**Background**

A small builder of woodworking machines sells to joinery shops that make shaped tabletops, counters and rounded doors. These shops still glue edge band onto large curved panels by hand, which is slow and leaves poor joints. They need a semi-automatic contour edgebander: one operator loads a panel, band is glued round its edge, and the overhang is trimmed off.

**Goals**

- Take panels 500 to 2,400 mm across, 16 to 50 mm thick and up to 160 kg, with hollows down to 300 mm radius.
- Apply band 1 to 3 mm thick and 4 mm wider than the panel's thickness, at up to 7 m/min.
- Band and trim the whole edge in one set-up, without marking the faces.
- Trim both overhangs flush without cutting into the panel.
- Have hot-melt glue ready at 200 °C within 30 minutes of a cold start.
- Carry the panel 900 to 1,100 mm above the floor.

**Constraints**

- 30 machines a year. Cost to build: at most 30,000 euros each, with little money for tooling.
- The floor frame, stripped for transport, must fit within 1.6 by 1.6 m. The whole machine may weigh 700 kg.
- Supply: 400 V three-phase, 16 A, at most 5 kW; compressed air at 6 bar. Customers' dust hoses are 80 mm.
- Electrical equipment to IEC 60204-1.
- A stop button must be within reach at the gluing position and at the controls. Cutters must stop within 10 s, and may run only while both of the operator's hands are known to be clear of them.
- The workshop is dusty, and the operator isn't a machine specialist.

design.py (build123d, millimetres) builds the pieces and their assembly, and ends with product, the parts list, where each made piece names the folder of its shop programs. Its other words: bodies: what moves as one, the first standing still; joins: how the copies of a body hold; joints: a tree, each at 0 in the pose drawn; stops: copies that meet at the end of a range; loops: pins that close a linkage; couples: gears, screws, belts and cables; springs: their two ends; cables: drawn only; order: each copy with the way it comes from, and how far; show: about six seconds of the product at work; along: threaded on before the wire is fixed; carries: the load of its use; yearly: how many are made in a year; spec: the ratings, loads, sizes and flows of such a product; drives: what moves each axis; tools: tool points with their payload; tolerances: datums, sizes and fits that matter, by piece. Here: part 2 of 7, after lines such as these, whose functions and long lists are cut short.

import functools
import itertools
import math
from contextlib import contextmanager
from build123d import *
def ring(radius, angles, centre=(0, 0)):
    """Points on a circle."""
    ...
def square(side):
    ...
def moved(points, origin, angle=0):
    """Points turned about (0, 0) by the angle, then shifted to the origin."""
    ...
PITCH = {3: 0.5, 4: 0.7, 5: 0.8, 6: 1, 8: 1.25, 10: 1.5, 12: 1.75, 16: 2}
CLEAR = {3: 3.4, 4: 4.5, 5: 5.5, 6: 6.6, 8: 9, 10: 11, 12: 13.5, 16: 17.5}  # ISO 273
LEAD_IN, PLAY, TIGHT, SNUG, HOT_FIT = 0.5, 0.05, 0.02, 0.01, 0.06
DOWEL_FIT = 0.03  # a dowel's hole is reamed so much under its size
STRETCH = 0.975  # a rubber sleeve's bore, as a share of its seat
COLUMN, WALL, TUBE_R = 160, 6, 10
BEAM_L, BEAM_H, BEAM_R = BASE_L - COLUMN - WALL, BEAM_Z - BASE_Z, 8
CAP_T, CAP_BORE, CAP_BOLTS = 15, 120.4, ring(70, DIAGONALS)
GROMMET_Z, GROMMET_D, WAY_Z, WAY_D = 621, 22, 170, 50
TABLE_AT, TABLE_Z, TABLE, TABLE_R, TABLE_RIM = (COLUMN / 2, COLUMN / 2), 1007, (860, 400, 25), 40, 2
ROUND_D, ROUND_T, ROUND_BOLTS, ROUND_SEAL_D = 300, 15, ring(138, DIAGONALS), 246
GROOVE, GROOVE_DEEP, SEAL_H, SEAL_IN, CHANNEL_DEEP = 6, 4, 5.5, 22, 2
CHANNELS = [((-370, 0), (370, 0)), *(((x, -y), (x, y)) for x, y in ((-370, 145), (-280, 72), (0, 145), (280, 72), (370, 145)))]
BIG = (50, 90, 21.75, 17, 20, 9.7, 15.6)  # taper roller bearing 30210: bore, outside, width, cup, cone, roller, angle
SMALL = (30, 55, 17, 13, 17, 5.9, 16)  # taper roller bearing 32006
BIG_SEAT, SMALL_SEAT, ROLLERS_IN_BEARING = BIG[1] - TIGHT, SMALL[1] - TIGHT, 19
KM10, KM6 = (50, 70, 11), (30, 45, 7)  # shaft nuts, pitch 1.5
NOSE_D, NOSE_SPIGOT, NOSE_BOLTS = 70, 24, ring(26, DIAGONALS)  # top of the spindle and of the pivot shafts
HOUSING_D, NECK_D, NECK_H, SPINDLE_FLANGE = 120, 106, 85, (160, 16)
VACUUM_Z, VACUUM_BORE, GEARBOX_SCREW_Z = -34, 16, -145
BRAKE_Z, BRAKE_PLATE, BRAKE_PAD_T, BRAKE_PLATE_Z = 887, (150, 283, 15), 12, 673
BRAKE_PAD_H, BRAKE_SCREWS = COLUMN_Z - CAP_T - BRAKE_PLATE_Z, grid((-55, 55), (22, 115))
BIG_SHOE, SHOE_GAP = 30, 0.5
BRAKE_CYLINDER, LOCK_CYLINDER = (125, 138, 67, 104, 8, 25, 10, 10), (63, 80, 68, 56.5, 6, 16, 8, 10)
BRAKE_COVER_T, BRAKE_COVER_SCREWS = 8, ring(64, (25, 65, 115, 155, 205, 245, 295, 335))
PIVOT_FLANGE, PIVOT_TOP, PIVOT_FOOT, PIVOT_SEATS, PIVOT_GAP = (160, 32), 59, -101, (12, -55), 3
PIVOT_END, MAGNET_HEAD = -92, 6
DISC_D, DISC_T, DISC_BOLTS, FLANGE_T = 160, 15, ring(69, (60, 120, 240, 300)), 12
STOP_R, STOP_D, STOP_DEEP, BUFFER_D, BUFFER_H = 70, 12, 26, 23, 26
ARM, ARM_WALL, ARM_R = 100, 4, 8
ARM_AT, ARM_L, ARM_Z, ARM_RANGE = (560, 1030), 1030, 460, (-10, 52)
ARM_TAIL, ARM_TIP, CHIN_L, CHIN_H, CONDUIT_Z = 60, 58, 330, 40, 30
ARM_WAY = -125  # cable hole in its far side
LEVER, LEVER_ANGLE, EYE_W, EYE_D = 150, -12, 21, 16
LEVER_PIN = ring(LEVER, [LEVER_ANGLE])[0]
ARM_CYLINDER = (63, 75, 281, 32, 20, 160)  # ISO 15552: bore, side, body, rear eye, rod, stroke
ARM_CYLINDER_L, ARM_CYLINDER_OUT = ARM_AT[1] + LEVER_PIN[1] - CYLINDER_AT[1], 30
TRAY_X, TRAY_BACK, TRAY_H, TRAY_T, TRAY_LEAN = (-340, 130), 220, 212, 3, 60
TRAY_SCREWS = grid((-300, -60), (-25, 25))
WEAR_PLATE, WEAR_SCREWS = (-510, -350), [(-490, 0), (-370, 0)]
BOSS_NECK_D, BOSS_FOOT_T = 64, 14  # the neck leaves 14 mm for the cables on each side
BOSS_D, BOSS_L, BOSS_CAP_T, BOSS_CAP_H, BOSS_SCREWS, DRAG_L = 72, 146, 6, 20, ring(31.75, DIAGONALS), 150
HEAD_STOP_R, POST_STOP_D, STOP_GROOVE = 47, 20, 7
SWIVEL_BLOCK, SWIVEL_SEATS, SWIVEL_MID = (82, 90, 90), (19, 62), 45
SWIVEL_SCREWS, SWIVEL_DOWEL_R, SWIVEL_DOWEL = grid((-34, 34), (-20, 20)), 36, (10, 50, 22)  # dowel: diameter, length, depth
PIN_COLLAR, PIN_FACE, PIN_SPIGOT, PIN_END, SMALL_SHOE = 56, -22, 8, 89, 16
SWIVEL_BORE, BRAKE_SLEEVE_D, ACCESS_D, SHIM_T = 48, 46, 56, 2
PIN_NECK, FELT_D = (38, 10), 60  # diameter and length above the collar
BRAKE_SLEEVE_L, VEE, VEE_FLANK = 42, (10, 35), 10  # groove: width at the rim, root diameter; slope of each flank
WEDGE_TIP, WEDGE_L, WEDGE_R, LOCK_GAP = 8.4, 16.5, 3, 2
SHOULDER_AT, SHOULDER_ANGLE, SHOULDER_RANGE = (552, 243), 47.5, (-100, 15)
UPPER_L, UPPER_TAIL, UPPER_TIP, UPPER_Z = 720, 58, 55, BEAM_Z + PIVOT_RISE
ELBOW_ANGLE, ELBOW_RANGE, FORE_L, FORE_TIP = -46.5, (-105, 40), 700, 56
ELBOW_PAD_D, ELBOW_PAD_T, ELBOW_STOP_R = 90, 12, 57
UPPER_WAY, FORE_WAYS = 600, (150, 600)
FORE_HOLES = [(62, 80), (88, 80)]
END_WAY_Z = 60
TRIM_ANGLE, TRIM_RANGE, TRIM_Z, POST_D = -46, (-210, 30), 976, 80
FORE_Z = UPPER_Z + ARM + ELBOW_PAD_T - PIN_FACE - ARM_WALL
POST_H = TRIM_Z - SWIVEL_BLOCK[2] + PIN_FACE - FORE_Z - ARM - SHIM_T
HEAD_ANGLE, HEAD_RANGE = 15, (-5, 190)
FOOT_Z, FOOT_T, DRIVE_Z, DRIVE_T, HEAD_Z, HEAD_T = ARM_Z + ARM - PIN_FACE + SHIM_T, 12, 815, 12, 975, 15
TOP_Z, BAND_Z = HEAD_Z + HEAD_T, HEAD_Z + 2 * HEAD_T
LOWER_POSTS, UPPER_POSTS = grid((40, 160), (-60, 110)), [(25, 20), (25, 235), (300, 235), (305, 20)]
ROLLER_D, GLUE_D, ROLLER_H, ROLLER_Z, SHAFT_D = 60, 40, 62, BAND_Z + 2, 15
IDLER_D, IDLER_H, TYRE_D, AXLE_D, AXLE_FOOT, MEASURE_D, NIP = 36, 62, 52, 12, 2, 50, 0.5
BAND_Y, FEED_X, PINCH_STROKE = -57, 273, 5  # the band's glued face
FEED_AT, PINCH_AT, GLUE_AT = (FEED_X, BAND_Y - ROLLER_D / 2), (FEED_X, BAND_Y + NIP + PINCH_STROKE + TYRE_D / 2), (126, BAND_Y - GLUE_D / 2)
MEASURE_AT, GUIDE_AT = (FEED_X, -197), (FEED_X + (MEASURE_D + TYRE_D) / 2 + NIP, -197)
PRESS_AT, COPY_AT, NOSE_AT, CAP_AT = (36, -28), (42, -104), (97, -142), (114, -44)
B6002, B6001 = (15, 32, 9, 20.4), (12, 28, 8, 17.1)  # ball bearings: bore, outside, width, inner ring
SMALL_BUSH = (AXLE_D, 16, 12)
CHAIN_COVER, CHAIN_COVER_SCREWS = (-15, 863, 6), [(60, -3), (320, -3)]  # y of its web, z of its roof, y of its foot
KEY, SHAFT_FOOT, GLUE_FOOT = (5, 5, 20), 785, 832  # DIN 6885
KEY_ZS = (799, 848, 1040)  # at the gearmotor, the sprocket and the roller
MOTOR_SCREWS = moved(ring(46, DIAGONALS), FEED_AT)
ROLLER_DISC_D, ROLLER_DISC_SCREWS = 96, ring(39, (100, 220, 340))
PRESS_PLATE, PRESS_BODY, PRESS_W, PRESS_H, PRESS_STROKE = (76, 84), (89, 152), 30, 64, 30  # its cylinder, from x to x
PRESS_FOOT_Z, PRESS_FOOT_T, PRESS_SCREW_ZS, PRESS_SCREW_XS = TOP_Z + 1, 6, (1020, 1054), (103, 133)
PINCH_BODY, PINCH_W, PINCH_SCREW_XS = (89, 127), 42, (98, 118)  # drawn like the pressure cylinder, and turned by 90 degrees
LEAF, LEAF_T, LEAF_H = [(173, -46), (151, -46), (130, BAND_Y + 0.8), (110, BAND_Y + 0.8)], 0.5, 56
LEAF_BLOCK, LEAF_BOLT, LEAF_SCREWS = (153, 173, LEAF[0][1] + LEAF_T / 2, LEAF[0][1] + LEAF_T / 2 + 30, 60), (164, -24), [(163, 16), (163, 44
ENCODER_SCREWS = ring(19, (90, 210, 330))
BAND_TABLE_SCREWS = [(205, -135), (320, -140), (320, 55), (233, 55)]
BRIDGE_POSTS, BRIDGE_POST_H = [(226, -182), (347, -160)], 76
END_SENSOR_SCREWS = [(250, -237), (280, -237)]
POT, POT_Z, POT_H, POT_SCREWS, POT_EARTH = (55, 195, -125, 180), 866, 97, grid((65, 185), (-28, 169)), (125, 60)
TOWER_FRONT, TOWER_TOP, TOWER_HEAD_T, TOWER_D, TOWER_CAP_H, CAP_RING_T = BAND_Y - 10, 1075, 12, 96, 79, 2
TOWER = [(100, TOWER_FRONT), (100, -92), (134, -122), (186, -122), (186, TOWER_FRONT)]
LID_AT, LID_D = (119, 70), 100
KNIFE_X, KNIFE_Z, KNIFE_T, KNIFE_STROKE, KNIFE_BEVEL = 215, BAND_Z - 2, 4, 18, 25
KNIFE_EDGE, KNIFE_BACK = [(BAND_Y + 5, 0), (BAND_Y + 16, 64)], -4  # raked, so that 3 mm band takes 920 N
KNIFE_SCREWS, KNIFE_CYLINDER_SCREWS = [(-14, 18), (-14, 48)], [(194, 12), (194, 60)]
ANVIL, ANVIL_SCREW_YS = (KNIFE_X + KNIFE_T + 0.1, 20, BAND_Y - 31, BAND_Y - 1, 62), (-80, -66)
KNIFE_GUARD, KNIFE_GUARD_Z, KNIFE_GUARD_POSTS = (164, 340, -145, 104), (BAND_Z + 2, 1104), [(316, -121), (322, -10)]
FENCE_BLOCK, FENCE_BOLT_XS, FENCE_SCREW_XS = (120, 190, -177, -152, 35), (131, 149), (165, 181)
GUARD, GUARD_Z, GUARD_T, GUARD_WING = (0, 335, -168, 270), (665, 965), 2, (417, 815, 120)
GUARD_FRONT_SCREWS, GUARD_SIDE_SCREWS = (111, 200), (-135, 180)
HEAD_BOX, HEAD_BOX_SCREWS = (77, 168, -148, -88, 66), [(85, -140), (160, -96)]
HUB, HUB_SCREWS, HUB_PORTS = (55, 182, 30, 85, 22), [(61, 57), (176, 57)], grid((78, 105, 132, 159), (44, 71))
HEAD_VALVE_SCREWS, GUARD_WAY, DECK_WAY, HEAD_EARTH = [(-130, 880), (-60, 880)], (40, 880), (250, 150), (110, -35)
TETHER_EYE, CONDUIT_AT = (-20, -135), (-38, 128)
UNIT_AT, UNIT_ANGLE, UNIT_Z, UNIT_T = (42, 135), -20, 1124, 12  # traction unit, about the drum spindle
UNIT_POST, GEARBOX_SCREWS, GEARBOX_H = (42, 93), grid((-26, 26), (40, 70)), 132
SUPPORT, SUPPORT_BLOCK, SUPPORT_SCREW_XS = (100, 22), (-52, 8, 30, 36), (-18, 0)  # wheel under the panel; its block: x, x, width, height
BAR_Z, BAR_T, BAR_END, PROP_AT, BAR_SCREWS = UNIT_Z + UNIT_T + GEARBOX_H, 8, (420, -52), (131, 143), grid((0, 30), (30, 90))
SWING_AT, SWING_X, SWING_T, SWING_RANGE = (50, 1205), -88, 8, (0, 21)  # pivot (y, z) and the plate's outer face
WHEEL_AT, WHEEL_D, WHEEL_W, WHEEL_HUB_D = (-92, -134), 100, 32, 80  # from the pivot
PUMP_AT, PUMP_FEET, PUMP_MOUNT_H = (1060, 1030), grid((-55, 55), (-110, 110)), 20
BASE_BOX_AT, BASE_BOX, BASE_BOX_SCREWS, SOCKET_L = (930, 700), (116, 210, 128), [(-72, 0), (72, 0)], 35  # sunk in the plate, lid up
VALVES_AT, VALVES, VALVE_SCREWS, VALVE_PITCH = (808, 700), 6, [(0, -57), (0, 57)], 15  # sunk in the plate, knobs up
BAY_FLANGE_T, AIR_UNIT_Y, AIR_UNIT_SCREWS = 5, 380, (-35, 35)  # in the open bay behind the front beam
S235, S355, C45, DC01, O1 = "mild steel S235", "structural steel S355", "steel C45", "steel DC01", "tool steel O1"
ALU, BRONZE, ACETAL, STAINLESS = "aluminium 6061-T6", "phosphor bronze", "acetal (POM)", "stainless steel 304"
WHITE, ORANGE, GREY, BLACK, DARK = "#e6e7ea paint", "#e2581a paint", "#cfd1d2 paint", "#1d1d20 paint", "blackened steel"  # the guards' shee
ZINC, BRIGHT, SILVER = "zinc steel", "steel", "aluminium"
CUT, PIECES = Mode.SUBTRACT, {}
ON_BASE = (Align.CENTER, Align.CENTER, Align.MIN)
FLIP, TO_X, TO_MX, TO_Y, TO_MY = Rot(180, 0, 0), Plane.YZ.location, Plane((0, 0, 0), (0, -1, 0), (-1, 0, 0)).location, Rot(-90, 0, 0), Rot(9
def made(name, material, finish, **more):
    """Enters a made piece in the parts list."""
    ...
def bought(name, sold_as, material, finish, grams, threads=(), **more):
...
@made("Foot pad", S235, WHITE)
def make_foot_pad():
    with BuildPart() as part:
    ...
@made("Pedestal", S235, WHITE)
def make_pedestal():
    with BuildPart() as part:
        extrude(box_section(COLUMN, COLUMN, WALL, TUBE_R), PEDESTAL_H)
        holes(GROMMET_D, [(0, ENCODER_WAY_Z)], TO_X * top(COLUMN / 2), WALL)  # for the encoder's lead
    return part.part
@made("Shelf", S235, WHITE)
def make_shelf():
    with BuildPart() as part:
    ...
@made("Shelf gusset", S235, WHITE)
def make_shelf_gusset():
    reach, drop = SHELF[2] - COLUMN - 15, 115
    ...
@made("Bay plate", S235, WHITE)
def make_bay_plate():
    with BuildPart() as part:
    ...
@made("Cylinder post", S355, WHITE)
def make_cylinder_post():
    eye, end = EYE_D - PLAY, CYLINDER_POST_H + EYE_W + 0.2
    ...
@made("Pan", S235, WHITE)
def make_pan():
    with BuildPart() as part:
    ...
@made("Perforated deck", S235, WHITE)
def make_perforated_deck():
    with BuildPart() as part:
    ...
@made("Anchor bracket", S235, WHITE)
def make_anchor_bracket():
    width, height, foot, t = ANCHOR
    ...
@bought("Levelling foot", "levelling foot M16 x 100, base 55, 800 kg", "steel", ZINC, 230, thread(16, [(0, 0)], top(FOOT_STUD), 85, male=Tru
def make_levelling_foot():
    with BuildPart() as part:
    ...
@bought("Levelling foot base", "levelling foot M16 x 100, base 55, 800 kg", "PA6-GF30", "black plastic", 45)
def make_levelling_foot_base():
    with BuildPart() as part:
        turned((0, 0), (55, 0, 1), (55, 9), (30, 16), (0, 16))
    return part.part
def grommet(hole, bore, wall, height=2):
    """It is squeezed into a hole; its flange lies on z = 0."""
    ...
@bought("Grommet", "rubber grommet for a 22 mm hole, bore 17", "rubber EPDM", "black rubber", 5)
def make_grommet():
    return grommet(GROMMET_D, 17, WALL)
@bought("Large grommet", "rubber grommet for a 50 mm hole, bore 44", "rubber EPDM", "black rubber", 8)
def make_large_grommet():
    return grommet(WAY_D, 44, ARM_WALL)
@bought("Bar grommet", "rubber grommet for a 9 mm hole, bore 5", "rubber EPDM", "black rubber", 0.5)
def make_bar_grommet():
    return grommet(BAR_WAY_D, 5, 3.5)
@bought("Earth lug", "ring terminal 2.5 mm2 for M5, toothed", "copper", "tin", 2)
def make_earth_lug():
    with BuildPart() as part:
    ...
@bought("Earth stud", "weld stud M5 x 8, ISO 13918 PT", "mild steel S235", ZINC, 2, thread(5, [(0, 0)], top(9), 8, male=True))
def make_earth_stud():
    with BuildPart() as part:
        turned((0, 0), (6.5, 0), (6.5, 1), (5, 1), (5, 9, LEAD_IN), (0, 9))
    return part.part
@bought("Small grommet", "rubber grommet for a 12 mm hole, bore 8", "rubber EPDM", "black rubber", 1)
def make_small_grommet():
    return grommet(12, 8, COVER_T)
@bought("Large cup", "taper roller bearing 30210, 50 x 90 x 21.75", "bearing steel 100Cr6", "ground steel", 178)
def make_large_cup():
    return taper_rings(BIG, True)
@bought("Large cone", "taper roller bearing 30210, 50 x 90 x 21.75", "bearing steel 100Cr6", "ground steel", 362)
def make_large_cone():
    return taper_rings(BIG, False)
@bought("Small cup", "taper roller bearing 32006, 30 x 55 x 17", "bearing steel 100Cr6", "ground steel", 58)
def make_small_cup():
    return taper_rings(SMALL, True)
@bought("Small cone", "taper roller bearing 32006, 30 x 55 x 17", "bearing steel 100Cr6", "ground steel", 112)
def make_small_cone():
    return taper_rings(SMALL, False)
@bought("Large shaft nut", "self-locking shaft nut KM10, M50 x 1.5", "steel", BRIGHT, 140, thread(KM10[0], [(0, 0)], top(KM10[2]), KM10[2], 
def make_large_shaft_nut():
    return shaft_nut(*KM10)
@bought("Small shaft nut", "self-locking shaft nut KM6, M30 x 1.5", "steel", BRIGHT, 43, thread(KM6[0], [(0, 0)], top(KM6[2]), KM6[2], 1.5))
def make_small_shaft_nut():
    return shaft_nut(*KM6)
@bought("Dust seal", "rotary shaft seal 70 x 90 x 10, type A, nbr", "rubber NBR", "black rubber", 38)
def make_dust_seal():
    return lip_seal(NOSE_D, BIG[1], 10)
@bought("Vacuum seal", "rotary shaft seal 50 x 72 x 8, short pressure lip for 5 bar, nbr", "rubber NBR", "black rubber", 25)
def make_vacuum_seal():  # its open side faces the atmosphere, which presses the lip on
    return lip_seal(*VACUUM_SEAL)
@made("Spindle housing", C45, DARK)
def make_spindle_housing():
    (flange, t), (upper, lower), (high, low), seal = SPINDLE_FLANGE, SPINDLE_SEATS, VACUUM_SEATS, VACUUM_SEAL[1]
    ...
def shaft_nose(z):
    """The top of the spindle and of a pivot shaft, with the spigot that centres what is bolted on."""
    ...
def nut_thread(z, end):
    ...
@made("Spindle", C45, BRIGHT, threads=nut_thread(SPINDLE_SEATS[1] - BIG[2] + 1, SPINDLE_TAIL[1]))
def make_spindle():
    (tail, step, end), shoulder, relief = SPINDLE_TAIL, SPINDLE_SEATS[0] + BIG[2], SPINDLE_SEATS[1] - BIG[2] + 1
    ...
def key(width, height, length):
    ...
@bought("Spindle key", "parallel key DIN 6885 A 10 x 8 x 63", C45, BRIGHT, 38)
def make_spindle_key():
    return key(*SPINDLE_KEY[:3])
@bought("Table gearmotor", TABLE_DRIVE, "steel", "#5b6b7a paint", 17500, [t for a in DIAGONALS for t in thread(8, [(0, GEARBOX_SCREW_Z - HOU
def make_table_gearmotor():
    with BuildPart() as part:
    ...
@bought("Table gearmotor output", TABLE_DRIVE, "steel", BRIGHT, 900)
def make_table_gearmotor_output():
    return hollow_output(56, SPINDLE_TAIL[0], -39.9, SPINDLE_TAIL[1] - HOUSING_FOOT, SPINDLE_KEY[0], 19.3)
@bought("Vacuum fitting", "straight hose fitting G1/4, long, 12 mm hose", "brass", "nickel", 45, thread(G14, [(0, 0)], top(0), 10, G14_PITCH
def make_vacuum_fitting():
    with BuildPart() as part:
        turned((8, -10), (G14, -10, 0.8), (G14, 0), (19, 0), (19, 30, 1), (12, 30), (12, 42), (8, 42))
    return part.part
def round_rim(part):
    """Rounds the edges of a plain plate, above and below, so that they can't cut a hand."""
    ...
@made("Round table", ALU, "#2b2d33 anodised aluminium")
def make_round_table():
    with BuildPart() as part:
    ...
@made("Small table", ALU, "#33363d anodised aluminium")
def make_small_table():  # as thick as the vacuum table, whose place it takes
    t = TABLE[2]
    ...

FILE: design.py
@bought("Star knob", "star knob 50 with a stud M8 x 35", "PA6", "black plastic", 40, thread(8, [(0, 0)], top(0), 35, male=True))
def make_star_knob():  # holds the small table in its place on the beam
    with BuildPart() as part:
        turned((0, -35), (8, -35, LEAD_IN), (8, 0), (26, 0), (26, 16), (50, 16, 2), (50, 32, 3), (0, 32))
        holes(14, ring(28, range(0, 360, 60)), top(32), 16)
    return part.part


@bought("Round table seal", "EPDM foam cord 6 mm, bonded to a ring", "foam", "black rubber", 9)
def make_round_table_seal():  # glued into its groove
    return tubing(ROUND_SEAL_D + GROOVE - 2 * PLAY, ROUND_SEAL_D - GROOVE + 2 * PLAY, SEAL_H)


def seal_line():
    return box_section(TABLE[0] - 2 * SEAL_IN + GROOVE, TABLE[1] - 2 * SEAL_IN + GROOVE, GROOVE, TABLE_R - SEAL_IN + GROOVE / 2)


@made("Vacuum table", ALU, "#33363d anodised aluminium")
def make_vacuum_table():
    length, width, t = TABLE
    with BuildPart() as part:
        with BuildSketch():
            RectangleRounded(length, width, TABLE_R)
        extrude(amount=t)
        round_rim(part)
        holes(VACUUM_BORE + 2, [(0, 0)], top(t), t)
        extrude(top(t) * seal_line(), -GROOVE_DEEP, mode=CUT)
        with BuildSketch(Plane.XY.offset(t)):  # channels that spread the vacuum
            for ends in CHANNELS:
                slot(*ends, GROOVE, Mode.ADD)
        extrude(amount=-CHANNEL_DEEP, mode=CUT)
        tapped(8, ROUND_BOLTS, under(0), 13)
    return part.part


@bought("Table seal", "EPDM foam cord 6 mm, 2.3 m, bonded to a ring", "foam", "#25262a rubber", 30)
def make_table_seal():
    with BuildPart() as part:
        extrude(seal_line(), SEAL_H)
    return part.part


@made("Brake pad", S235, WHITE)
def make_brake_pad():
    with BuildPart() as part:
        with BuildSketch():
            rect(TUBE_R - COLUMN / 2, COLUMN / 2 - TUBE_R, 0, BRAKE_PAD_H - 12, 3)
            circles(8, BRAKE_SCREWS)
        extrude(amount=BRAKE_PAD_T)
    return part.part


@made("Brake plate", S355, DARK)
def make_brake_plate():
    width, height, t = BRAKE_PLATE
    with BuildPart() as part:
        with BuildSketch():
            rect(-width / 2, width / 2, 0, height, 6)
            circles(BIG_SHOE + 4, [(0, BRAKE_Z - BRAKE_PLATE_Z)])
            circles(8, moved(square(BRAKE_CYLINDER[3]), (0, BRAKE_Z - BRAKE_PLATE_Z)))
        extrude(amount=t)
        countersunk(8, BRAKE_SCREWS, top(t), t)
    return part.part


def short_cylinder(size, hole=None, lobed=False):
    """The body of a short-stroke cylinder: its front face lies on z = 0, its two push-in fittings point to -y."""
    bore, side, length, spacing, screw, rod_d, out, stroke = size
    with BuildPart() as part:
        with BuildSketch():
            if lobed:
                Circle(side / 2)
                circles(side - spacing, square(spacing), Mode.ADD)
            else:
                RectangleRounded(side, side, side / 10)
            for place in PolarLocations(side / 2 - lobed, 3, 0, 270):  # sensor grooves
                with Locations(place * Pos(0, side / 7), place * Pos(0, -side / 7)):
                    Rectangle(4, 3, mode=CUT)
            if hole:
                circles(hole, square(spacing))
        extrude(amount=-length)
        rod(bore * 0.7, -stroke - 22, -10, mode=CUT)
        rod(rod_d + 0.1, -10, 0, mode=CUT)
        rod(bore * 0.75, -length, 1.5 - length, mode=CUT)
        rod(11, side / 2 - 5 * lobed, side / 2 + 14, [(-side / 6, -9), (side / 6, 9 - length)], TO_MY)
    return part.part


def end_disc(size):
    with BuildPart() as part:
        rod(size[0] * 0.75, -size[2], 1.5 - size[2])
    return part.part


def short_rod(size, thread_d, male=False, depth=None):
    """Its piston and rod, drawn in."""
    bore, side, length, spacing, screw, rod_d, out, stroke = size
    with BuildPart() as part:
        rod(bore * 0.7 - 0.1, -stroke - 22, -stroke - 10)
        rod(rod_d, -stroke - 10, out)
        rod(thread_d, out, out + 10) if male else holes(thread_d, [(0, 0)], top(out), depth or 2 * thread_d)
    return part.part


BRAKE_NAME = "short-stroke air cylinder 125 x 10, 7360 N at 6 bar"


@bought("Brake cylinder", BRAKE_NAME, "aluminium", SILVER, 2600, thread(8, BRAKE_COVER_SCREWS, under(-BRAKE_CYLINDER[2]), 12))
def make_brake_cylinder():
    with BuildPart() as part:
        add(short_cylinder(BRAKE_CYLINDER, CLEAR[8]))
        holes(8, BRAKE_COVER_SCREWS, under(-BRAKE_CYLINDER[2]), 12)
    return part.part


@bought("Brake cylinder cover", BRAKE_NAME, "aluminium", BLACK, 380)
def make_brake_cylinder_cover():
    bore, side, length, spacing = BRAKE_CYLINDER[:4]
    with BuildPart() as part:
        with BuildSketch(Plane.XY.offset(-length)):
            RectangleRounded(side, side, side / 10)
            circles(CLEAR[8], BRAKE_COVER_SCREWS)
            circles(15, square(spacing))
        extrude(amount=-BRAKE_COVER_T)
        holes(70, [(0, 0)], under(-length - BRAKE_COVER_T), 2)
    return part.part


@bought("Brake cylinder rod", BRAKE_NAME, "stainless steel", "stainless steel", 500, thread(12, [(0, 0)], top(BRAKE_CYLINDER[6]), 24))
def make_brake_cylinder_rod():
    return short_rod(BRAKE_CYLINDER, 12)


def shoe(d, length, size, stud):
    """A bronze shoe that screws into a cylinder's rod."""
    core = size - 1.6 * PITCH[size]
    with BuildPart() as part:
        turned((0, -stud), (size, -stud, 0.7 * PITCH[size]), (size, -3), (core, -3), (core, 0), (d, 0, LEAD_IN), (d, length, 1), (0, length))
    return part.part


@made("Brake shoe", BRONZE, "bronze", threads=thread(12, [(0, 0)], under(-16), 13, male=True))
def make_brake_shoe():
    return shoe(BIG_SHOE, COLUMN / 2 - NOSE_D / 2 - SHOE_GAP + BRAKE_PAD_T + BRAKE_PLATE[2] - BRAKE_CYLINDER[6], 12, 16)


# ======== Pump and air
PUMP_NAME = "rotary vane vacuum pump 400 V 0.55 kW, 16 m3/h, with thermal protector, filter, check valve, release valve and vacuum switch"


@bought("Vacuum pump", PUMP_NAME, "cast iron", "#7d8186 paint", 19000)
def make_vacuum_pump():
    axis = [(0, -100)]
    with BuildPart() as part:
        with BuildSketch():
            RectangleRounded(140, 250, 8)
            circles(CLEAR[6], PUMP_FEET)
        extrude(amount=6)
        block(-35, 35, -100, 100, 6, 40)
        with BuildSketch(Plane.XZ.offset(-20)):  # the motor's ribs
            with Locations((0, 100)):
                Circle(68)
                with PolarLocations(71, 24):
                    Rectangle(12, 4)
        extrude(amount=150)
        rod(150, -180, -130, axis, TO_Y)
        rod(130, 20, 150, axis, TO_Y)
        block(60, 125, -150, -60, 55, 165)  # terminal box
        rod(20, -60, -45, [(100, -90)], TO_Y)
        rod(26, 160, 215, [(0, 85)])
        rod(70, 215, 300, [(0, 85)])  # filter
        rod(16, 30, 55, [(-85, 280)], TO_MX)
    return part.part


@bought("Pump mount", "rubber buffer 25 x 20, two studs M6", "rubber NR", "black rubber", 28, thread(6, [(0, 0)], under(-8), 8, male=True) + thread(6, [(0, 0)], top(PUMP_MOUNT_H + 13), 13, male=True))
def make_pump_mount():
    with BuildPart() as part:
        turned((0, -8), (6, -8), (6, 0), (25, 0), (25, PUMP_MOUNT_H), (6, PUMP_MOUNT_H), (6, PUMP_MOUNT_H + 13), (0, PUMP_MOUNT_H + 13))
    return part.part


@bought("Base terminal box", "flush terminal box IP65 with 36 double-deck terminals, earth bar and a keyed conduit connector", "PC V0", "light grey plastic", 1500)
def make_base_terminal_box():
    width, length, depth = BASE_BOX
    with BuildPart() as part:
        with BuildSketch():
            rect(-width / 2 - 24, width / 2 + 24, -length / 2 - SOCKET_L - 15, length / 2 + 15, 8)
            circles(CLEAR[6], BASE_BOX_SCREWS)
        extrude(amount=BAY_FLANGE_T)
        block(-width / 2, width / 2, -length / 2, length / 2, -depth, BAY_FLANGE_T + 4)
        rod(58, -length / 2 - SOCKET_L, -length / 2, [(0, depth - 35)], TO_Y)
    return part.part


def valve_row(count, z0, z1):
    for k in range(count):
        block(-28, 28, VALVE_PITCH * (k - count / 2) + 0.5, VALVE_PITCH * (k + 1 - count / 2) - 0.5, z0, z1)


@bought("Base valves", "valve island, six 5/2 solenoid valves 24 V 1 W, with two proportional regulators for the arm cylinder, relieving regulators for both cutter slides and a check valve for the arm brakes",
        "aluminium", SILVER, 1100)
def make_base_valves():
    with BuildPart() as part:
        with BuildSketch():
            RectangleRounded(72, 2 * VALVE_SCREWS[1][1] + 20, 3)
            circles(CLEAR[6], VALVE_SCREWS)
        extrude(amount=BAY_FLANGE_T)
        valve_row(VALVES, -56, 0)
        rod(24, BAY_FLANGE_T, BAY_FLANGE_T + 18, [(0, -20), (0, 20)])  # the regulators' knobs
    return part.part


@bought("Air unit", "air filter and regulator G1/4 with gauge, dump valve 24 V and pressure switch", "aluminium", "dark grey plastic", 650)
def make_air_unit():
    with BuildPart() as part:
        with BuildSketch():
            RectangleRounded(90, 40, 3)
            circles(CLEAR[6], [(x, 0) for x in AIR_UNIT_SCREWS])
        extrude(amount=4)
        block(-24, 24, -22, 22, 4, 52)
        rod(38, -65, 60, [(0, -28)], TO_Y)
        rod(40, 52, 66)  # gauge
    return part.part


# ======== Pivot cartridge, under the gluing arm and under the trimming arm
STOP_TOUCH = math.degrees(2 * math.asin((STOP_D + BUFFER_D) / 4 / STOP_R))
SHOULDER_STOPS = ring(STOP_R, (SHOULDER_ANGLE + 90 + SHOULDER_RANGE[0] - STOP_TOUCH, SHOULDER_ANGLE + 90 + SHOULDER_RANGE[1] + STOP_TOUCH))


@made("Pivot housing", C45, DARK)
def make_pivot_housing():
    (flange, t), (upper, lower) = PIVOT_FLANGE, PIVOT_SEATS
    with BuildPart() as part:
        turned((BIG_SEAT, PIVOT_FOOT, 1), (HOUSING_D, PIVOT_FOOT, 1), (HOUSING_D, 0), (flange, 0, 1), (flange, t, 3), (HOUSING_D - 4, t), (HOUSING_D - 4, PIVOT_TOP, 1),
               (BIG_SEAT, PIVOT_TOP, 1), (BIG_SEAT, upper), (80, upper, LEAD_IN), (80, lower, LEAD_IN), (BIG_SEAT, lower))
        holes(CLEAR[10], CAP_BOLTS, top(t), t)
        holes(STOP_D - DOWEL_FIT, SHOULDER_STOPS, top(t), STOP_DEEP, blind=True)
    return part.part


@made("Pivot shaft", C45, BRIGHT, threads=nut_thread(PIVOT_SEATS[1] - BIG[2] + 1, PIVOT_END))
def make_pivot_shaft():
    shoulder, relief, face = PIVOT_SEATS[0] + BIG[2], PIVOT_SEATS[1] - BIG[2] + 1, PIVOT_TOP + PIVOT_GAP
    with BuildPart() as part:
        turned((0, PIVOT_END), (BIG[0], PIVOT_END, 1.2), (BIG[0], relief), (47.6, relief), (47.6, relief + 3), (BIG[0] + TIGHT, relief + 3), (BIG[0] + TIGHT, shoulder), (64, shoulder),
               (NOSE_D, shoulder + 5), *shaft_nose(face), (0, face + 8))
        tapped(10, NOSE_BOLTS, top(face), 18)
        tapped(8, [(0, 0)], under(PIVOT_END), 13)  # for the encoder's magnet
    return part.part


@made("Pivot disc", S355, DARK)
def make_pivot_disc():
    with BuildPart() as part:
        with BuildSketch():
            Circle(DISC_D / 2)
            circles(NOSE_SPIGOT)
            circles(10, DISC_BOLTS)
            circles(STOP_D - DOWEL_FIT, [(0, STOP_R)])
        extrude(amount=DISC_T)
        countersunk(10, NOSE_BOLTS, top(DISC_T), DISC_T)
    return part.part


def end_cap():
    with BuildPart() as part:
        turned((0, 0), (BIG[1], 0, LEAD_IN), (BIG[1], 7, LEAD_IN), (BIG[1] - 5, 7), (BIG[1] - 5, 2), (0, 2))
    return part.part


@bought("Pivot end cap", "rubber-covered bore end cap 90 x 7", "rubber NBR", "black rubber", 40)
def make_pivot_end_cap():
    return end_cap()


@bought("Arm encoder", "magnetic angle encoder 24 V 0.5 W, potted in a rubber bore cap 90 x 7", "rubber NBR", "black rubber", 70)
def make_arm_encoder():
    with BuildPart() as part:
        add(end_cap())
        rod(36, -10, 0)
    return part.part


@bought("Encoder magnet", "diametric magnet 6 x 2.5 in the head of an aluminium screw M8 x 10", "aluminium", SILVER, 4, thread(8, [(0, 0)], top(0), 10, male=True))
def make_encoder_magnet():  # it stands clear of the steel shaft, 1 mm from the encoder
    with BuildPart() as part:
        turned((0, -10), (8, -10, 0.8), (8, 0), (0, 0))
        with BuildSketch():
            RegularPolygon(6.5, 6, major_radius=False)
        extrude(amount=MAGNET_HEAD)
    return part.part


@bought("Stop buffer", "polyurethane spring 23 x 26, bore 12, 90 Shore A", "rubber PU", "black rubber", 10)
def make_stop_buffer():
    return tubing(BUFFER_D, STOP_D * STRETCH, BUFFER_H)


# ======== Gluing arm: its x runs from the pivot away from the head
def arm_flange(lever):
    with BuildPart() as part:
        with BuildSketch():
            Circle(DISC_D / 2)
            if lever:
                slot((0, 0), LEVER_PIN, 60, Mode.ADD)
                circles(24.4, [LEVER_PIN])
            circles(CLEAR[10], DISC_BOLTS)
        extrude(amount=FLANGE_T)
    return part.part


@made("Arm lever", S235, WHITE)
def make_arm_lever():
    return arm_flange(True)


@made("Arm tube", S235, WHITE)
def make_arm_tube():
    with BuildPart() as part:
        tube(ARM, ARM, ARM_WALL, ARM_R, -ARM_L - ARM_TIP, ARM_TAIL)
        holes(BOSS_NECK_D + 0.4, [(-ARM_L, 0)], top(ARM), ARM)
        holes(4, TRAY_SCREWS + WEAR_SCREWS, top(ARM), ARM_WALL)
        holes(WAY_D, [(ARM_WAY, -ARM / 2)], TO_Y * top(ARM / 2), ARM_WALL)
    return part.part


CHIN_X, CHIN_FLAT, CHIN_HALF = -ARM_L - ARM_TIP, 110, 44


@made("Arm gusset", S235, WHITE)
def make_arm_gusset():
    with BuildPart() as part:
        with BuildSketch():
            add(outline([(0, 0), (0, ARM_WALL - CHIN_H), (CHIN_FLAT, ARM_WALL - CHIN_H), (CHIN_L, -4), (CHIN_L, 0)]))
        extrude(amount=ARM_WALL)
    return part.part


@made("Arm chin", S235, WHITE)
def make_arm_chin():
    slope = math.atan2(CHIN_H - ARM_WALL - 4, CHIN_L - CHIN_FLAT)
    knee, half = (CHIN_FLAT + ARM_WALL / 2 * math.tan(slope / 2), ARM_WALL / 2 - CHIN_H), CHIN_HALF
    with BuildPart() as part:
        with BuildSketch(Plane.XZ):
            add(strip([(0, knee[1]), knee, (CHIN_L, knee[1] + (CHIN_L - knee[0]) * math.tan(slope))], ARM_WALL, 4))
        extrude(amount=half, both=True)
        holes(BOSS_D + 0.4, [(ARM_TIP, 0)], under(-CHIN_H), ARM_WALL)
    return part.part


@made("Arm nose", S235, WHITE)
def make_arm_nose():
    with BuildPart() as part:
        with BuildSketch():
            rect(-ARM / 2, ARM / 2, -CHIN_H, ARM, ARM_R)
            circles(40, [(0, CONDUIT_Z)])
        extrude(amount=ARM_WALL)
    return part.part


def tube_end(way=0):
    with BuildPart() as part:
        with BuildSketch():
            rect(-ARM / 2, ARM / 2, 0, ARM, ARM_R)
            if way:
                circles(way, [(0, END_WAY_Z)])
        extrude(amount=ARM_WALL)
    return part.part


@made("Tube end", S235, WHITE)
def make_tube_end():
    return tube_end()


@made("Swivel boss", S355, WHITE)
def make_swivel_boss():
    """Its top lies on z = 0, and z points down."""
    with BuildPart() as part:
        turned((SMALL_SEAT, 0, LEAD_IN), (BOSS_NECK_D, 0, LEAD_IN), (BOSS_NECK_D, BOSS_L - BOSS_FOOT_T), (BOSS_D, BOSS_L - BOSS_FOOT_T, LEAD_IN), (BOSS_D, BOSS_L, LEAD_IN), (SMALL_SEAT, BOSS_L, LEAD_IN),
               (SMALL_SEAT, SWIVEL_SEATS[1]), (SWIVEL_BORE, SWIVEL_SEATS[1], LEAD_IN), (SWIVEL_BORE, SWIVEL_SEATS[0], LEAD_IN), (SMALL_SEAT, SWIVEL_SEATS[0]))
        tapped(4, BOSS_SCREWS, top(BOSS_L), 10)
    return part.part


@made("Boss cap", S235, WHITE, threads=thread(12, [(0, 0)], top(BOSS_CAP_H), BOSS_CAP_H + 3))
def make_boss_cap():
    with BuildPart() as part:
        turned((12, -3), (SMALL[1] - 0.2, -3, LEAD_IN), (SMALL[1] - 0.2, 0), (BOSS_D, 0), (BOSS_D, BOSS_CAP_T, LEAD_IN), (45, BOSS_CAP_T), (45, BOSS_CAP_H, 1), (12, BOSS_CAP_H))
        holes(CLEAR[4], BOSS_SCREWS, top(BOSS_CAP_T), BOSS_CAP_T)
    return part.part


@bought("Drag screw", "thumb screw M12 x 150 with a brass tip and a 28 mm knob", "steel", ZINC, 150, thread(12, [(0, 0)], top(DRAG_L - 12), DRAG_L - 20, male=True))
def make_drag_screw():
    with BuildPart() as part:
        turned((0, 0), (9, 0), (9, 6), (12, 8), (12, DRAG_L - 12), (28, DRAG_L - 12, 2), (28, DRAG_L + 4, 2), (12, DRAG_L + 4), (12, DRAG_L + 16, 1), (0, DRAG_L + 16))
    return part.part


@made("Head stop", S355, WHITE)
def make_head_stop():
    with BuildPart() as part:
        rod(POST_STOP_D, 0, FOOT_Z + STOP_GROOVE - 1 - ARM_Z - ARM)
    return part.part


@made("Coil tray", S235, WHITE)
def make_coil_tray():
    """The coil of band lies loose in it."""
    (x0, x1), t = TRAY_X, TRAY_T
    with BuildPart() as part:
        with BuildSketch(Plane.YZ.offset(x0 - TRAY_LEAN)):
            add(strip([(-ARM / 2 + 5, t / 2), (TRAY_BACK, t / 2), (TRAY_BACK, TRAY_H)], t, 4))
        extrude(amount=x1 - x0 + 2 * TRAY_LEAN)
        with BuildSketch(Plane.XZ):  # the back widens toward its top
            add(outline([(x0, 0), (x1, 0), (x1, 25), (x1 + TRAY_LEAN, TRAY_H, 25), (x0 - TRAY_LEAN, TRAY_H, 25), (x0, 25)]))
        extrude(amount=2 * TRAY_BACK, both=True, mode=Mode.INTERSECT)
        holes(CLEAR[4], TRAY_SCREWS, top(t), t)
        holes(14, [(x0 + 15, -90), (x1 - 15, -90)], TO_Y * top(TRAY_BACK + t), 2 * t)
    return part.part


@made("Wear plate", STAINLESS, "stainless steel")
def make_wear_plate():
    with BuildPart() as part:
        with BuildSketch():
            rect(*WEAR_PLATE, -ARM / 2 + 2, ARM / 2 + 20, 6)
            circles(CLEAR[4], WEAR_SCREWS)
        extrude(amount=3)
    return part.part


ARM_CYLINDER_NAME = "ISO 15552 air cylinder 63 x 160 with rear eye, rod eye and two reed switches, 1870 N at 6 bar"


def eye(x):
    rod(42, -EYE_W / 2, EYE_W / 2, [(x, 0)])
    rod(EYE_D, -EYE_W / 2, EYE_W / 2, [(x, 0)], mode=CUT)


@bought("Arm cylinder", ARM_CYLINDER_NAME, "aluminium", "anodised aluminium", 2700)
def make_arm_cylinder():
    """Its rear eye lies at the origin, and the rod runs along x."""
    bore, side, length, rear, rod_d, stroke = ARM_CYLINDER
    with BuildPart() as part:
        with BuildSketch(Plane.YZ.offset(rear)):
            RectangleRounded(side - 4, side - 4, 10)
            for place in PolarLocations(side / 2 - 2, 4):
                with Locations(place * Pos(0, 10), place * Pos(0, -10)):
                    Rectangle(6, 5, mode=CUT)
        extrude(amount=length)
        for x in (rear, rear + length - 34):
            with BuildSketch(Plane.YZ.offset(x)):
                RectangleRounded(side, side, 6)
            extrude(amount=34)
        rod(45, rear + length, rear + length + 27, face=TO_X)
        block(0, rear, -15, 15, -EYE_W / 2 + 2, EYE_W / 2 - 2)
        eye(0)
        rod(bore, rear + 50, rear + 70 + stroke, face=TO_X, mode=CUT)
        rod(rod_d + 0.1, rear + 50, rear + length + 27, face=TO_X, mode=CUT)
        rod(15, side / 2, side / 2 + 18, [(rear + 17, 0), (rear + length - 17, 0)], TO_Y)
    return part.part


@bought("Arm cylinder rod", ARM_CYLINDER_NAME, "chromed steel C45", "chrome", 1100)
def make_arm_cylinder_rod():
    bore, side, length, rear, rod_d, stroke = ARM_CYLINDER
    piston = rear + 50 + ARM_CYLINDER_OUT
    with BuildPart() as part:
        rod(bore - 0.1, piston, piston + 20, face=TO_X)
        rod(rod_d, piston, ARM_CYLINDER_L - 12, face=TO_X)
        rod(27, ARM_CYLINDER_L - 64, ARM_CYLINDER_L - 30, face=TO_X)
        eye(ARM_CYLINDER_L)
    return part.part


@bought("Tether eye", "eye for M6, crimped on 11 mm elastic cord", "steel", ZINC, 45)
def make_tether_eye():
    with BuildPart() as part:
        rod(24, 0, 12)
        rod(12, 8, 50, [(0, 6)], TO_X)
        rod(6.1, 0, 12, mode=CUT)
    return part.part


@bought("Conduit sleeve", "rubber entry sleeve for 34 mm conduit, 40 mm hole", "rubber EPDM", "black rubber", 14)
def make_conduit_sleeve():
    return grommet(40, 34, ARM_WALL, 12)


@bought("Hole plug", "flush rubber blanking plug for 56 mm", "rubber EPDM", "#e6e7ea rubber", 6)
def make_hole_plug():
    d = ACCESS_D / STRETCH
    with BuildPart() as part:
        turned((0, 1), (d + 2, 1, 0.6), (d + 2, 0), (d, 0), (d, -ARM_WALL, LEAD_IN), (d - 5, -ARM_WALL), (d - 5, -0.5), (0, -0.5))
    return part.part


# ======== Swivels
@made("Swivel pin", C45, DARK, threads=thread(KM6[0], [(0, 0)], top(PIN_END), PIN_END - SWIVEL_SEATS[1] - SMALL[2] + 1, 1.5, True))
def make_swivel_pin():
    end, shoulder, relief = PIN_FACE - PIN_SPIGOT, SWIVEL_SEATS[0] - SMALL[2], SWIVEL_SEATS[1] + SMALL[2] - 1
    neck, length = PIN_NECK
    with BuildPart() as part:
        turned((0, end), (SMALL[0] - PLAY, end, LEAD_IN), (SMALL[0] - PLAY, PIN_FACE), (PIN_COLLAR, PIN_FACE, LEAD_IN), (PIN_COLLAR, -length, LEAD_IN), (neck, -length), (neck, shoulder),
               (SMALL[0] + TIGHT, shoulder), (SMALL[0] + TIGHT, relief - 3), (27.6, relief - 3), (27.6, relief), (SMALL[0], relief), (SMALL[0], PIN_END, 1.2), (0, PIN_END))
        tapped(16, [(0, 0)], under(end), 28)
    return part.part


@bought("Felt ring", "oiled felt ring 37 x 60 x 10", "felt", "dark grey felt", 7)
def make_felt_ring():  # shuts the bearing against dust
    return tubing(FELT_D, round(PIN_NECK[0] * STRETCH), PIN_NECK[1])


@bought("Block shim", "laminated peel-off shim 82 x 90 x 2, peeled until the block fills the tube", STAINLESS, "stainless steel", 70)
def make_block_shim():
    with BuildPart() as part:
        with BuildSketch():
            Rectangle(*SWIVEL_BLOCK[:2])
            circles(ACCESS_D + 2)
            circles(CLEAR[6], SWIVEL_SCREWS)
        extrude(amount=SHIM_T)
    return part.part


@made("Swivel block", ALU, "#2b2d33 anodised aluminium")
def make_swivel_block():
    width, depth, height = SWIVEL_BLOCK
    side = TO_MY * top(depth / 2)
    with BuildPart() as part:
        Box(width, depth, height, align=ON_BASE)
        chamfer(part.edges().filter_by(Plane.XY), 1)
        rod(SWIVEL_BORE, 0, height, mode=CUT)
        holes(SMALL_SEAT, [(0, 0)], under(0), SWIVEL_SEATS[0])
        holes(SMALL_SEAT, [(0, 0)], top(height), height - SWIVEL_SEATS[1])
        for face in (top(height), under(0)):
            tapped(6, SWIVEL_SCREWS, face, 14)
        holes(SWIVEL_DOWEL[0] - DOWEL_FIT, [(0, -SWIVEL_DOWEL_R)], under(0), SWIVEL_DOWEL[2], blind=True)
        holes(SMALL_SHOE + 0.2, [(0, SWIVEL_MID)], side, depth / 2 - 15)
        tapped(6, moved(square(LOCK_CYLINDER[3]), (0, SWIVEL_MID)), side, 13)
    return part.part

@made("Brake sleeve", C45, BRIGHT)
def make_brake_sleeve():  # pressed on the pin against the near cone, and 1 mm short of the far one
    (width, root), d, length, bore = VEE, BRAKE_SLEEVE_D, BRAKE_SLEEVE_L, SMALL[0] - TIGHT
    middle, floor = SWIVEL_MID - SWIVEL_SEATS[0], width - (d - root) * math.tan(math.radians(VEE_FLANK))
    with BuildPart() as part:
        turned((bore, 0, LEAD_IN), (36, 0), (36, 3), (d, 3, LEAD_IN), (d, middle - width / 2), (root, middle - floor / 2), (root, middle + floor / 2), (d, middle + width / 2),
               (d, length - 3, LEAD_IN), (36, length - 3), (36, length), (bore, length, LEAD_IN))
    return part.part


LOCK_NAME = "compact air cylinder 63 x 10, inside thread M10, 1870 N at 6 bar"


@bought("Lock cylinder", LOCK_NAME, "aluminium", SILVER, 620)
def make_lock_cylinder():
    with BuildPart() as part:
        add(short_cylinder(LOCK_CYLINDER, CLEAR[6], lobed=True))
        holes(11, square(LOCK_CYLINDER[3]), under(-LOCK_CYLINDER[2]), 7)
    return part.part


@bought("Lock cylinder cover", "end disc of a 63 mm compact cylinder", "aluminium", BLACK, 7)
def make_lock_cylinder_cover():
    return end_disc(LOCK_CYLINDER)


@bought("Lock cylinder rod", LOCK_NAME, "stainless steel", "stainless steel", 130, thread(10, [(0, 0)], top(LOCK_CYLINDER[6]), 20))
def make_lock_cylinder_rod():
    return short_rod(LOCK_CYLINDER, 10)


def wedge_side(side):
    """What is milled off one side of the lock shoe: a flank that runs out in a radius."""
    slope, low = math.tan(math.radians(VEE_FLANK)), WEDGE_L - 7.5
    corners = [(WEDGE_TIP / 2 - 5 * slope, WEDGE_L + 5), (WEDGE_TIP / 2 + (WEDGE_L - low) * slope, low, WEDGE_R), (SMALL_SHOE, low), (SMALL_SHOE, WEDGE_L + 5)]
    return Plane.XZ * outline([(side * x, *rest) for x, *rest in corners])


@made("Lock shoe", BRONZE, "bronze", threads=thread(10, [(0, 0)], under(-14), 11, male=True))
def make_lock_shoe():  # wedged in the sleeve's groove, 1870 N hold 33 N m even when greasy
    with BuildPart() as part:
        add(shoe(SMALL_SHOE, WEDGE_L, 10, 14))
        for side in (-1, 1):
            extrude(wedge_side(side), SMALL_SHOE, both=True, mode=CUT)
    return part.part


# ======== Trimming arm
@made("Shoulder flange", S235, WHITE)
def make_shoulder_flange():
    return arm_flange(False)


@made("Upper arm", S235, WHITE)
def make_upper_arm():
    with BuildPart() as part:
        tube(ARM, ARM, ARM_WALL, ARM_R, -UPPER_TAIL, UPPER_L + UPPER_TIP)
        holes(ACCESS_D, [(UPPER_L, 0)], top(ARM), ARM)
        holes(WAY_D, [(UPPER_WAY, -ARM / 2)], TO_Y * top(ARM / 2), ARM_WALL)
    return part.part


@made("Upper arm end", S235, WHITE)
def make_upper_arm_end():
    return tube_end(WAY_D)


@made("Elbow pad", S235, WHITE)
def make_elbow_pad():
    touch = math.degrees(math.asin(POST_STOP_D / ELBOW_STOP_R))
    with BuildPart() as part:
        with BuildSketch():
            Circle(ELBOW_PAD_D / 2)
            for ear in ring(ELBOW_STOP_R - 3, (ELBOW_ANGLE + ELBOW_RANGE[0] - touch, ELBOW_ANGLE + ELBOW_RANGE[1] + touch)):  # the elbow's stop meets these
                slot((0, 0), ear, POST_STOP_D, Mode.ADD)
            circles(SMALL[0])
        extrude(amount=ELBOW_PAD_T)
    return part.part


@made("Elbow stop", S355, WHITE)
def make_elbow_stop():
    with BuildPart() as part:
        rod(POST_STOP_D, UPPER_Z + ARM + 2 - FORE_Z, ARM)
    return part.part


@made("Forearm", S235, WHITE)
def make_forearm():
    with BuildPart() as part:
        tube(ARM, ARM, ARM_WALL, ARM_R, -SWIVEL_BLOCK[1] / 2, FORE_L + FORE_TIP)
        holes(ACCESS_D, [(0, 0)], top(ARM), ARM_WALL)
        holes(FELT_D + 2, [(0, 0)], under(0), ARM_WALL)
        holes(ACCESS_D, [(FORE_L, 0)], top(ARM), ARM)
        holes(8, FORE_HOLES, TO_MY * top(ARM / 2), ARM_WALL)
        holes(CLEAR[6], moved(SWIVEL_SCREWS, (0, 0), 90), top(ARM), ARM)
        holes(POST_STOP_D + 0.4, [(ELBOW_STOP_R, 0)], top(ARM), ARM)
        holes(WAY_D, [(x, -ARM / 2) for x in FORE_WAYS], TO_Y * top(ARM / 2), ARM_WALL)
    return part.part


@made("Post pad", S235, WHITE)
def make_post_pad():
    with BuildPart() as part:
        with BuildSketch():
            RectangleRounded(POST_D, POST_D, 10)
            circles(CLEAR[16])
        extrude(amount=ELBOW_PAD_T)
    return part.part


@bought("Post shim", "laminated peel-off shim 56 x 80 x 2, sets the trimmer to the table", STAINLESS, "stainless steel", 40)
def make_post_shim():
    return tubing(POST_D, ACCESS_D + 0.2, SHIM_T)


def post_groove():
    return stop_groove(SWIVEL_DOWEL_R, *[TRIM_ANGLE + 90 + end for end in TRIM_RANGE], SWIVEL_DOWEL[0], top(POST_H))


@made("Trimmer post", ALU, SILVER)
def make_trimmer_post():
    with BuildPart() as part:
        turned((CLEAR[16], -ARM_WALL), (ACCESS_D - 0.2, -ARM_WALL, LEAD_IN), (ACCESS_D - 0.2, 0), (POST_D, 0, LEAD_IN), (POST_D, POST_H, LEAD_IN), (SMALL[0], POST_H, LEAD_IN),
               (SMALL[0], POST_H - PIN_SPIGOT - 1), (CLEAR[16], POST_H - PIN_SPIGOT - 1))
        extrude(post_groove(), -STOP_GROOVE, mode=CUT)
    return part.part


# ======== Gluing head: plates are drawn about the swivel, with their undersides on z = 0
def in_unit(points):
    return moved(points, UNIT_AT, UNIT_ANGLE)


def at_pinch(points):
    """From where the pressure roller's pieces are drawn to where the pinch roller's stand."""
    return moved(moved(points, (-PRESS_AT[0], -PRESS_AT[1])), PINCH_AT, 90)


SUPPORT_Y, SUPPORT_Z = SWING_AT[0] + WHEEL_AT[0], TABLE_Z - SUPPORT[0] / 2
SUPPORT_SCREWS = [(x, SUPPORT_Y) for x in SUPPORT_SCREW_XS]


def foot_groove():
    return stop_groove(HEAD_STOP_R, *[180 - HEAD_ANGLE - end for end in HEAD_RANGE[::-1]], POST_STOP_D, top(0))


@made("Head foot", S235, DARK)
def make_head_foot():
    with BuildPart() as part:
        with BuildSketch():
            add(outline([(-48, -152, 8), (186, -152, 8), (186, 135, 8), (0, 135), (0, 162, 8), (-72, 162, 8), (-72, -50, 8), (-48, -75)]))
            circles(SMALL[0])
            circles(6, [TETHER_EYE])
            circles(5, HEAD_BOX_SCREWS + [HEAD_EARTH])
            circles(4, HUB_SCREWS)
            circles(40, [CONDUIT_AT])
        extrude(amount=FOOT_T)
        extrude(foot_groove(), STOP_GROOVE, mode=CUT)
        countersunk(8, seen_from_below(LOWER_POSTS), under(0), FOOT_T)
    return part.part


@bought("Head shim", "laminated peel-off shim 30 x 56 x 2, sets the band to the table", STAINLESS, "stainless steel", 28)
def make_head_shim():
    return tubing(PIN_COLLAR, SMALL[0] + 0.2, SHIM_T)


@made("Lower post", S235, DARK)
def make_lower_post():
    return post(30, DRIVE_Z - FOOT_Z - FOOT_T, 8, 18)


@made("Upper post", S235, DARK)
def make_upper_post():
    return post(25, HEAD_Z - DRIVE_Z - DRIVE_T, 8, 18)


@made("Drive plate", ALU, SILVER)
def make_drive_plate():
    x0, x1, y0, y1 = (v + way * GUARD_T for v, way in zip(GUARD, (1, -1, 1, -1)))
    edge = lambda spots: [(s, DRIVE_T / 2) for s in spots]
    with BuildPart() as part:
        with BuildSketch():
            rect(x0, x1, y0, y1, 5)
            circles(60.2, [FEED_AT])
            circles(CLEAR[6], MOTOR_SCREWS)
            circles(CLEAR[4], CHAIN_COVER_SCREWS)
            rect(200, 270, 10, 200, 15, CUT)  # cable way
        extrude(amount=DRIVE_T)
        countersunk(8, LOWER_POSTS, top(DRIVE_T), DRIVE_T)
        countersunk(8, seen_from_below(UPPER_POSTS), under(0), DRIVE_T)
        tapped(5, edge(GUARD_FRONT_SCREWS), TO_MY * top(-y0), 11)
        tapped(5, [(x, -z) for x, z in edge(GUARD_FRONT_SCREWS)], TO_Y * top(y1), 11)
        tapped(5, [(-y, z) for y, z in edge(GUARD_SIDE_SCREWS)], TO_MX * top(-x0), 11)
        tapped(5, edge((-20, GUARD_SIDE_SCREWS[1])), TO_X * top(x1), 11)
    return part.part


@made("Chain cover", "galvanised steel DX51D", ZINC)
def make_chain_cover():
    (x0, x1, y0, y1), (web, roof, foot), t, z = GUARD, CHAIN_COVER, GUARD_T, DRIVE_Z + DRIVE_T
    with BuildPart() as part:
        with BuildSketch(Plane.YZ.offset(x0 + 3 * t)):
            add(strip([(y0 + 2 * t, roof), (web, roof), (web, z + t / 2), (foot, z + t / 2)], t, 2))
        extrude(amount=x1 - x0 - 6 * t)
        holes(SHAFT_D + 4, [FEED_AT, GLUE_AT], top(roof + t / 2), t)
        holes(CLEAR[4], CHAIN_COVER_SCREWS, top(z + t), t)
    return part.part


def tower_outline():
    return outline([(*corner, 3) for corner in TOWER])


def round_the_tower():
    """The opening that keeps the hot tower and the spare glue off a plate."""
    add(outline(inset(TOWER[-1:] + TOWER + TOWER[:1], -3)[1:-1]), mode=CUT)
    rect(GLUE_AT[0], TOWER[-1][0] + 3, TOWER_FRONT, TOWER_FRONT + 6, mode=CUT)
    rect(TOWER[0][0] - 3, GLUE_AT[0] + 30, TOWER_FRONT, BAND_Y + 5, mode=CUT)


@made("Head deck", S235, DARK)
def make_head_deck():
    with BuildPart() as part:
        with BuildSketch():
            add(outline([(-4, -160, 40), (335, -160, 8), (335, 260, 15), (-4, 260, 15)]))
            round_the_tower()
            circles(LID_D - 18, [LID_AT])
            circles(WAY_D, [DECK_WAY])
            circles(B6002[1] - 4, [FEED_AT])
            circles(6, BAND_TABLE_SCREWS + POT_SCREWS + [COPY_AT])
            circles(5, moved(ROLLER_DISC_SCREWS, COPY_AT))
            circles(10, [PROP_AT])
            circles(CLEAR[8], in_unit([(0, 0), UNIT_POST]))
        extrude(amount=HEAD_T)
        holes(B6002[1] - SNUG, [FEED_AT], top(HEAD_T), B6002[2])
        countersunk(8, UPPER_POSTS, top(HEAD_T), HEAD_T)
        countersunk(6, in_unit(SUPPORT_SCREWS), top(HEAD_T), HEAD_T)
    return part.part


@made("Band table", S235, DARK)
def make_band_table():
    anvil_x = ANVIL[0] + ANVIL[1] / 2
    with BuildPart() as part:
        with BuildSketch():
            add(outline([(84, -180, 5), (200, -180), (232, -252, 5), (362, -252, 5), (362, 72, 5), (170, 72, 5), (170, -8), (88, -8, 3), (88, BAND_Y + 5), (99, BAND_Y + 5), (99, -95), (94, -100), (94, -122), (84, -134)]))
            round_the_tower()
            rect(KNIFE_X - 10, ANVIL[0] + 0.4, KNIFE_EDGE[0][0] - KNIFE_STROKE - 6, 0, mode=CUT)  # the knife dips into this
            circles(B6002[1] - 4, [FEED_AT])
            rect(FEED_X - 26.5, FEED_X + 26.5, BAND_Y + 0.5, PINCH_AT[1] + PRESS_PLATE[0] - PRESS_AT[0] + 1.5, 5, CUT)  # the pinch roller's foot slides in this
            circles(17, [MEASURE_AT])
            circles(6, [NOSE_AT, GUIDE_AT, LEAF_BOLT] + KNIFE_CYLINDER_SCREWS + BRIDGE_POSTS + KNIFE_GUARD_POSTS + [(x, sum(FENCE_BLOCK[2:4]) / 2) for x in FENCE_BOLT_XS])
            circles(4, END_SENSOR_SCREWS)
        extrude(amount=HEAD_T)
        countersunk(6, BAND_TABLE_SCREWS, top(HEAD_T), HEAD_T)
        countersunk(4, moved(ENCODER_SCREWS, MEASURE_AT), top(HEAD_T), HEAD_T)
        countersunk(6, [(anvil_x, -y) for y in ANVIL_SCREW_YS], under(0), HEAD_T)
        countersunk(5, PRESS_FEET + seen_from_below(at_pinch(seen_from_below(PINCH_FEET))), under(0), HEAD_T)
    return part.part


@made("Roller disc", ALU, SILVER)
def make_roller_disc():
    with BuildPart() as part:
        sleeve(ROLLER_DISC_D, CLEAR[6], 0, HEAD_T)
        countersunk(5, ROLLER_DISC_SCREWS, top(HEAD_T), HEAD_T)
    return part.part


@made("Copy roller", STAINLESS, "stainless steel")
def make_copy_roller():
    with BuildPart() as part:
        turned((SMALL_BUSH[1], 0, LEAD_IN), (ROLLER_D, 0, 1), (ROLLER_D, IDLER_H, 1), (SMALL_BUSH[1], IDLER_H, LEAD_IN))
    return part.part


@made("Roller stool", ALU, SILVER)
def make_roller_stool():
    return spacer(50, CLEAR[6], BAND_Z - PRESS_FOOT_Z - PRESS_FOOT_T)


@made("Pressure foot", S235, DARK)
def make_pressure_foot():
    (x, y), t, back = PRESS_AT, PRESS_FOOT_T, PRESS_PLATE[0]
    with BuildPart() as part:
        with BuildSketch(Plane.XZ.offset(-y)):
            add(strip([(x - 16, PRESS_FOOT_Z + t / 2), (back - t / 2, PRESS_FOOT_Z + t / 2), (back - t / 2, BAND_Z + PRESS_H - 2)], t, BEAM_R))
        extrude(amount=20, both=True)
        holes(6, [PRESS_AT], top(PRESS_FOOT_Z + t), t)
        holes(CLEAR[5], [(y, z) for z in PRESS_SCREW_ZS], TO_X * top(back), t)
    return part.part


PRESS_NAME, PINCH_NAME = "guided air cylinder 16 x 30 with FKM seals, 120 N at 6 bar", "guided air cylinder 25 x 5, 295 N at 6 bar"
PRESS_RODS, PRESS_PLATE_SCREWS = [(PRESS_AT[1], PRESS_H / 2 + z) for z in (-12, 0, 12)], [(-PRESS_AT[1], z - BAND_Z) for z in PRESS_SCREW_ZS]
PRESS_FEET, PINCH_FEET = ([(x, -PRESS_AT[1]) for x in xs] for xs in (PRESS_SCREW_XS, PINCH_SCREW_XS))
PRESS_PLATE_THREADS = thread(5, PRESS_PLATE_SCREWS, TO_MX * top(-PRESS_PLATE[0]), 8)


def guided_cylinder(span, width, feet, side):
    """Its two fittings stand over its feet, on one side."""
    (x0, x1), y = span, PRESS_AT[1]
    with BuildPart() as part:
        block(x0, x1, y - width / 2, y + width / 2, 0, PRESS_H)
        rod(8.1, x0, x1 - 6, PRESS_RODS, TO_X, CUT)
        holes(5, feet, under(0), 12)
        rod(11, *sorted((y + side * width / 2, y + side * (width / 2 + 14))), [(x, -PRESS_H / 2) for x, _ in feet], TO_Y)
    return part.part


def guided_slide(span, width):
    (x0, x1), y = PRESS_PLATE, PRESS_AT[1]
    with BuildPart() as part:
        block(x0, x1, y - width / 2 + 2, y + width / 2 - 2, 2, PRESS_H - 2)
        rod(8, x1, span[1] - 6, PRESS_RODS, TO_X)
        holes(5, PRESS_PLATE_SCREWS, TO_MX * top(-x0), x1 - x0)
    return part.part


@bought("Pressure cylinder", PRESS_NAME, "aluminium", SILVER, 260, thread(5, PRESS_FEET, under(0), 12))
def make_pressure_cylinder():
    return guided_cylinder(PRESS_BODY, PRESS_W, PRESS_FEET, 1)


@bought("Pressure slide", PRESS_NAME, "steel", BRIGHT, 170, PRESS_PLATE_THREADS)
def make_pressure_slide():
    return guided_slide(PRESS_BODY, PRESS_W)


@bought("Pinch cylinder", PINCH_NAME, "aluminium", SILVER, 270, thread(5, PINCH_FEET, under(0), 12))
def make_pinch_cylinder():
    return guided_cylinder(PINCH_BODY, PINCH_W, PINCH_FEET, -1)


@bought("Pinch slide", PINCH_NAME, "steel", BRIGHT, 190, PRESS_PLATE_THREADS)
def make_pinch_slide():
    return guided_slide(PINCH_BODY, PINCH_W)


@made("Band guide", "spring steel", BRIGHT, flexible=True)
def make_band_guide():
    """A leaf that holds band of 1 to 3 mm on the glue roller, with 7 to 37 N."""
    with BuildPart() as part:
        with BuildSketch(Plane.XY.offset(2)):
            add(strip(LEAF, LEAF_T, 2))
        extrude(amount=LEAF_H)
        holes(CLEAR[4], [(x, -z) for x, z in LEAF_SCREWS], TO_Y * top(LEAF_BLOCK[2]), LEAF_T)
    return part.part


@made("Guide block", S235, DARK)
def make_guide_block():  # it swings about its bolt to set the leaf
    with BuildPart() as part:
        block(*LEAF_BLOCK[:4], 0, LEAF_BLOCK[4])
        holes(CLEAR[6], [LEAF_BOLT], top(LEAF_BLOCK[4]), LEAF_BLOCK[4])
        tapped(4, LEAF_SCREWS, TO_MY * top(-LEAF_BLOCK[2]), 9)
    return part.part


def ball_rings(size, outer):
    bore, outside, width, inner = size
    return spacer(outside, inner + 0.08, width, 0.3) if outer else spacer(inner, bore, width, 0.3)

for number, size in ((6002, B6002), (6001, B6001)):
    PIECES[f"Outer ring {number}"] = PIECES[f"Inner ring {number}"] = {"bought": f"BEARING {number}"}
make_ball_ring = functools.cache(ball_rings)


@made("Feed shaft", C45, BRIGHT)
def make_feed_shaft():
    """Drawn at its height in the head."""
    end = ROLLER_Z + ROLLER_H - 8.5
    with BuildPart() as part:
        turned((0, SHAFT_FOOT), (SHAFT_D - 0.02, SHAFT_FOOT, LEAD_IN), (SHAFT_D - 0.02, HEAD_Z), (SHAFT_D + SNUG, HEAD_Z + 1), (SHAFT_D + SNUG, TOP_Z), (20, TOP_Z), (20, ROLLER_Z),
               (SHAFT_D - 0.02, ROLLER_Z), (SHAFT_D - 0.02, end, LEAD_IN), (0, end))
        for z in KEY_ZS:
            keyseat(SHAFT_D, *KEY, z)
        tapped(6, [(0, 0)], top(end), 16)
    return part.part


@bought("Key", "parallel key DIN 6885 A 5 x 5 x 20", C45, BRIGHT, 4)
def make_key():
    return key(*KEY)
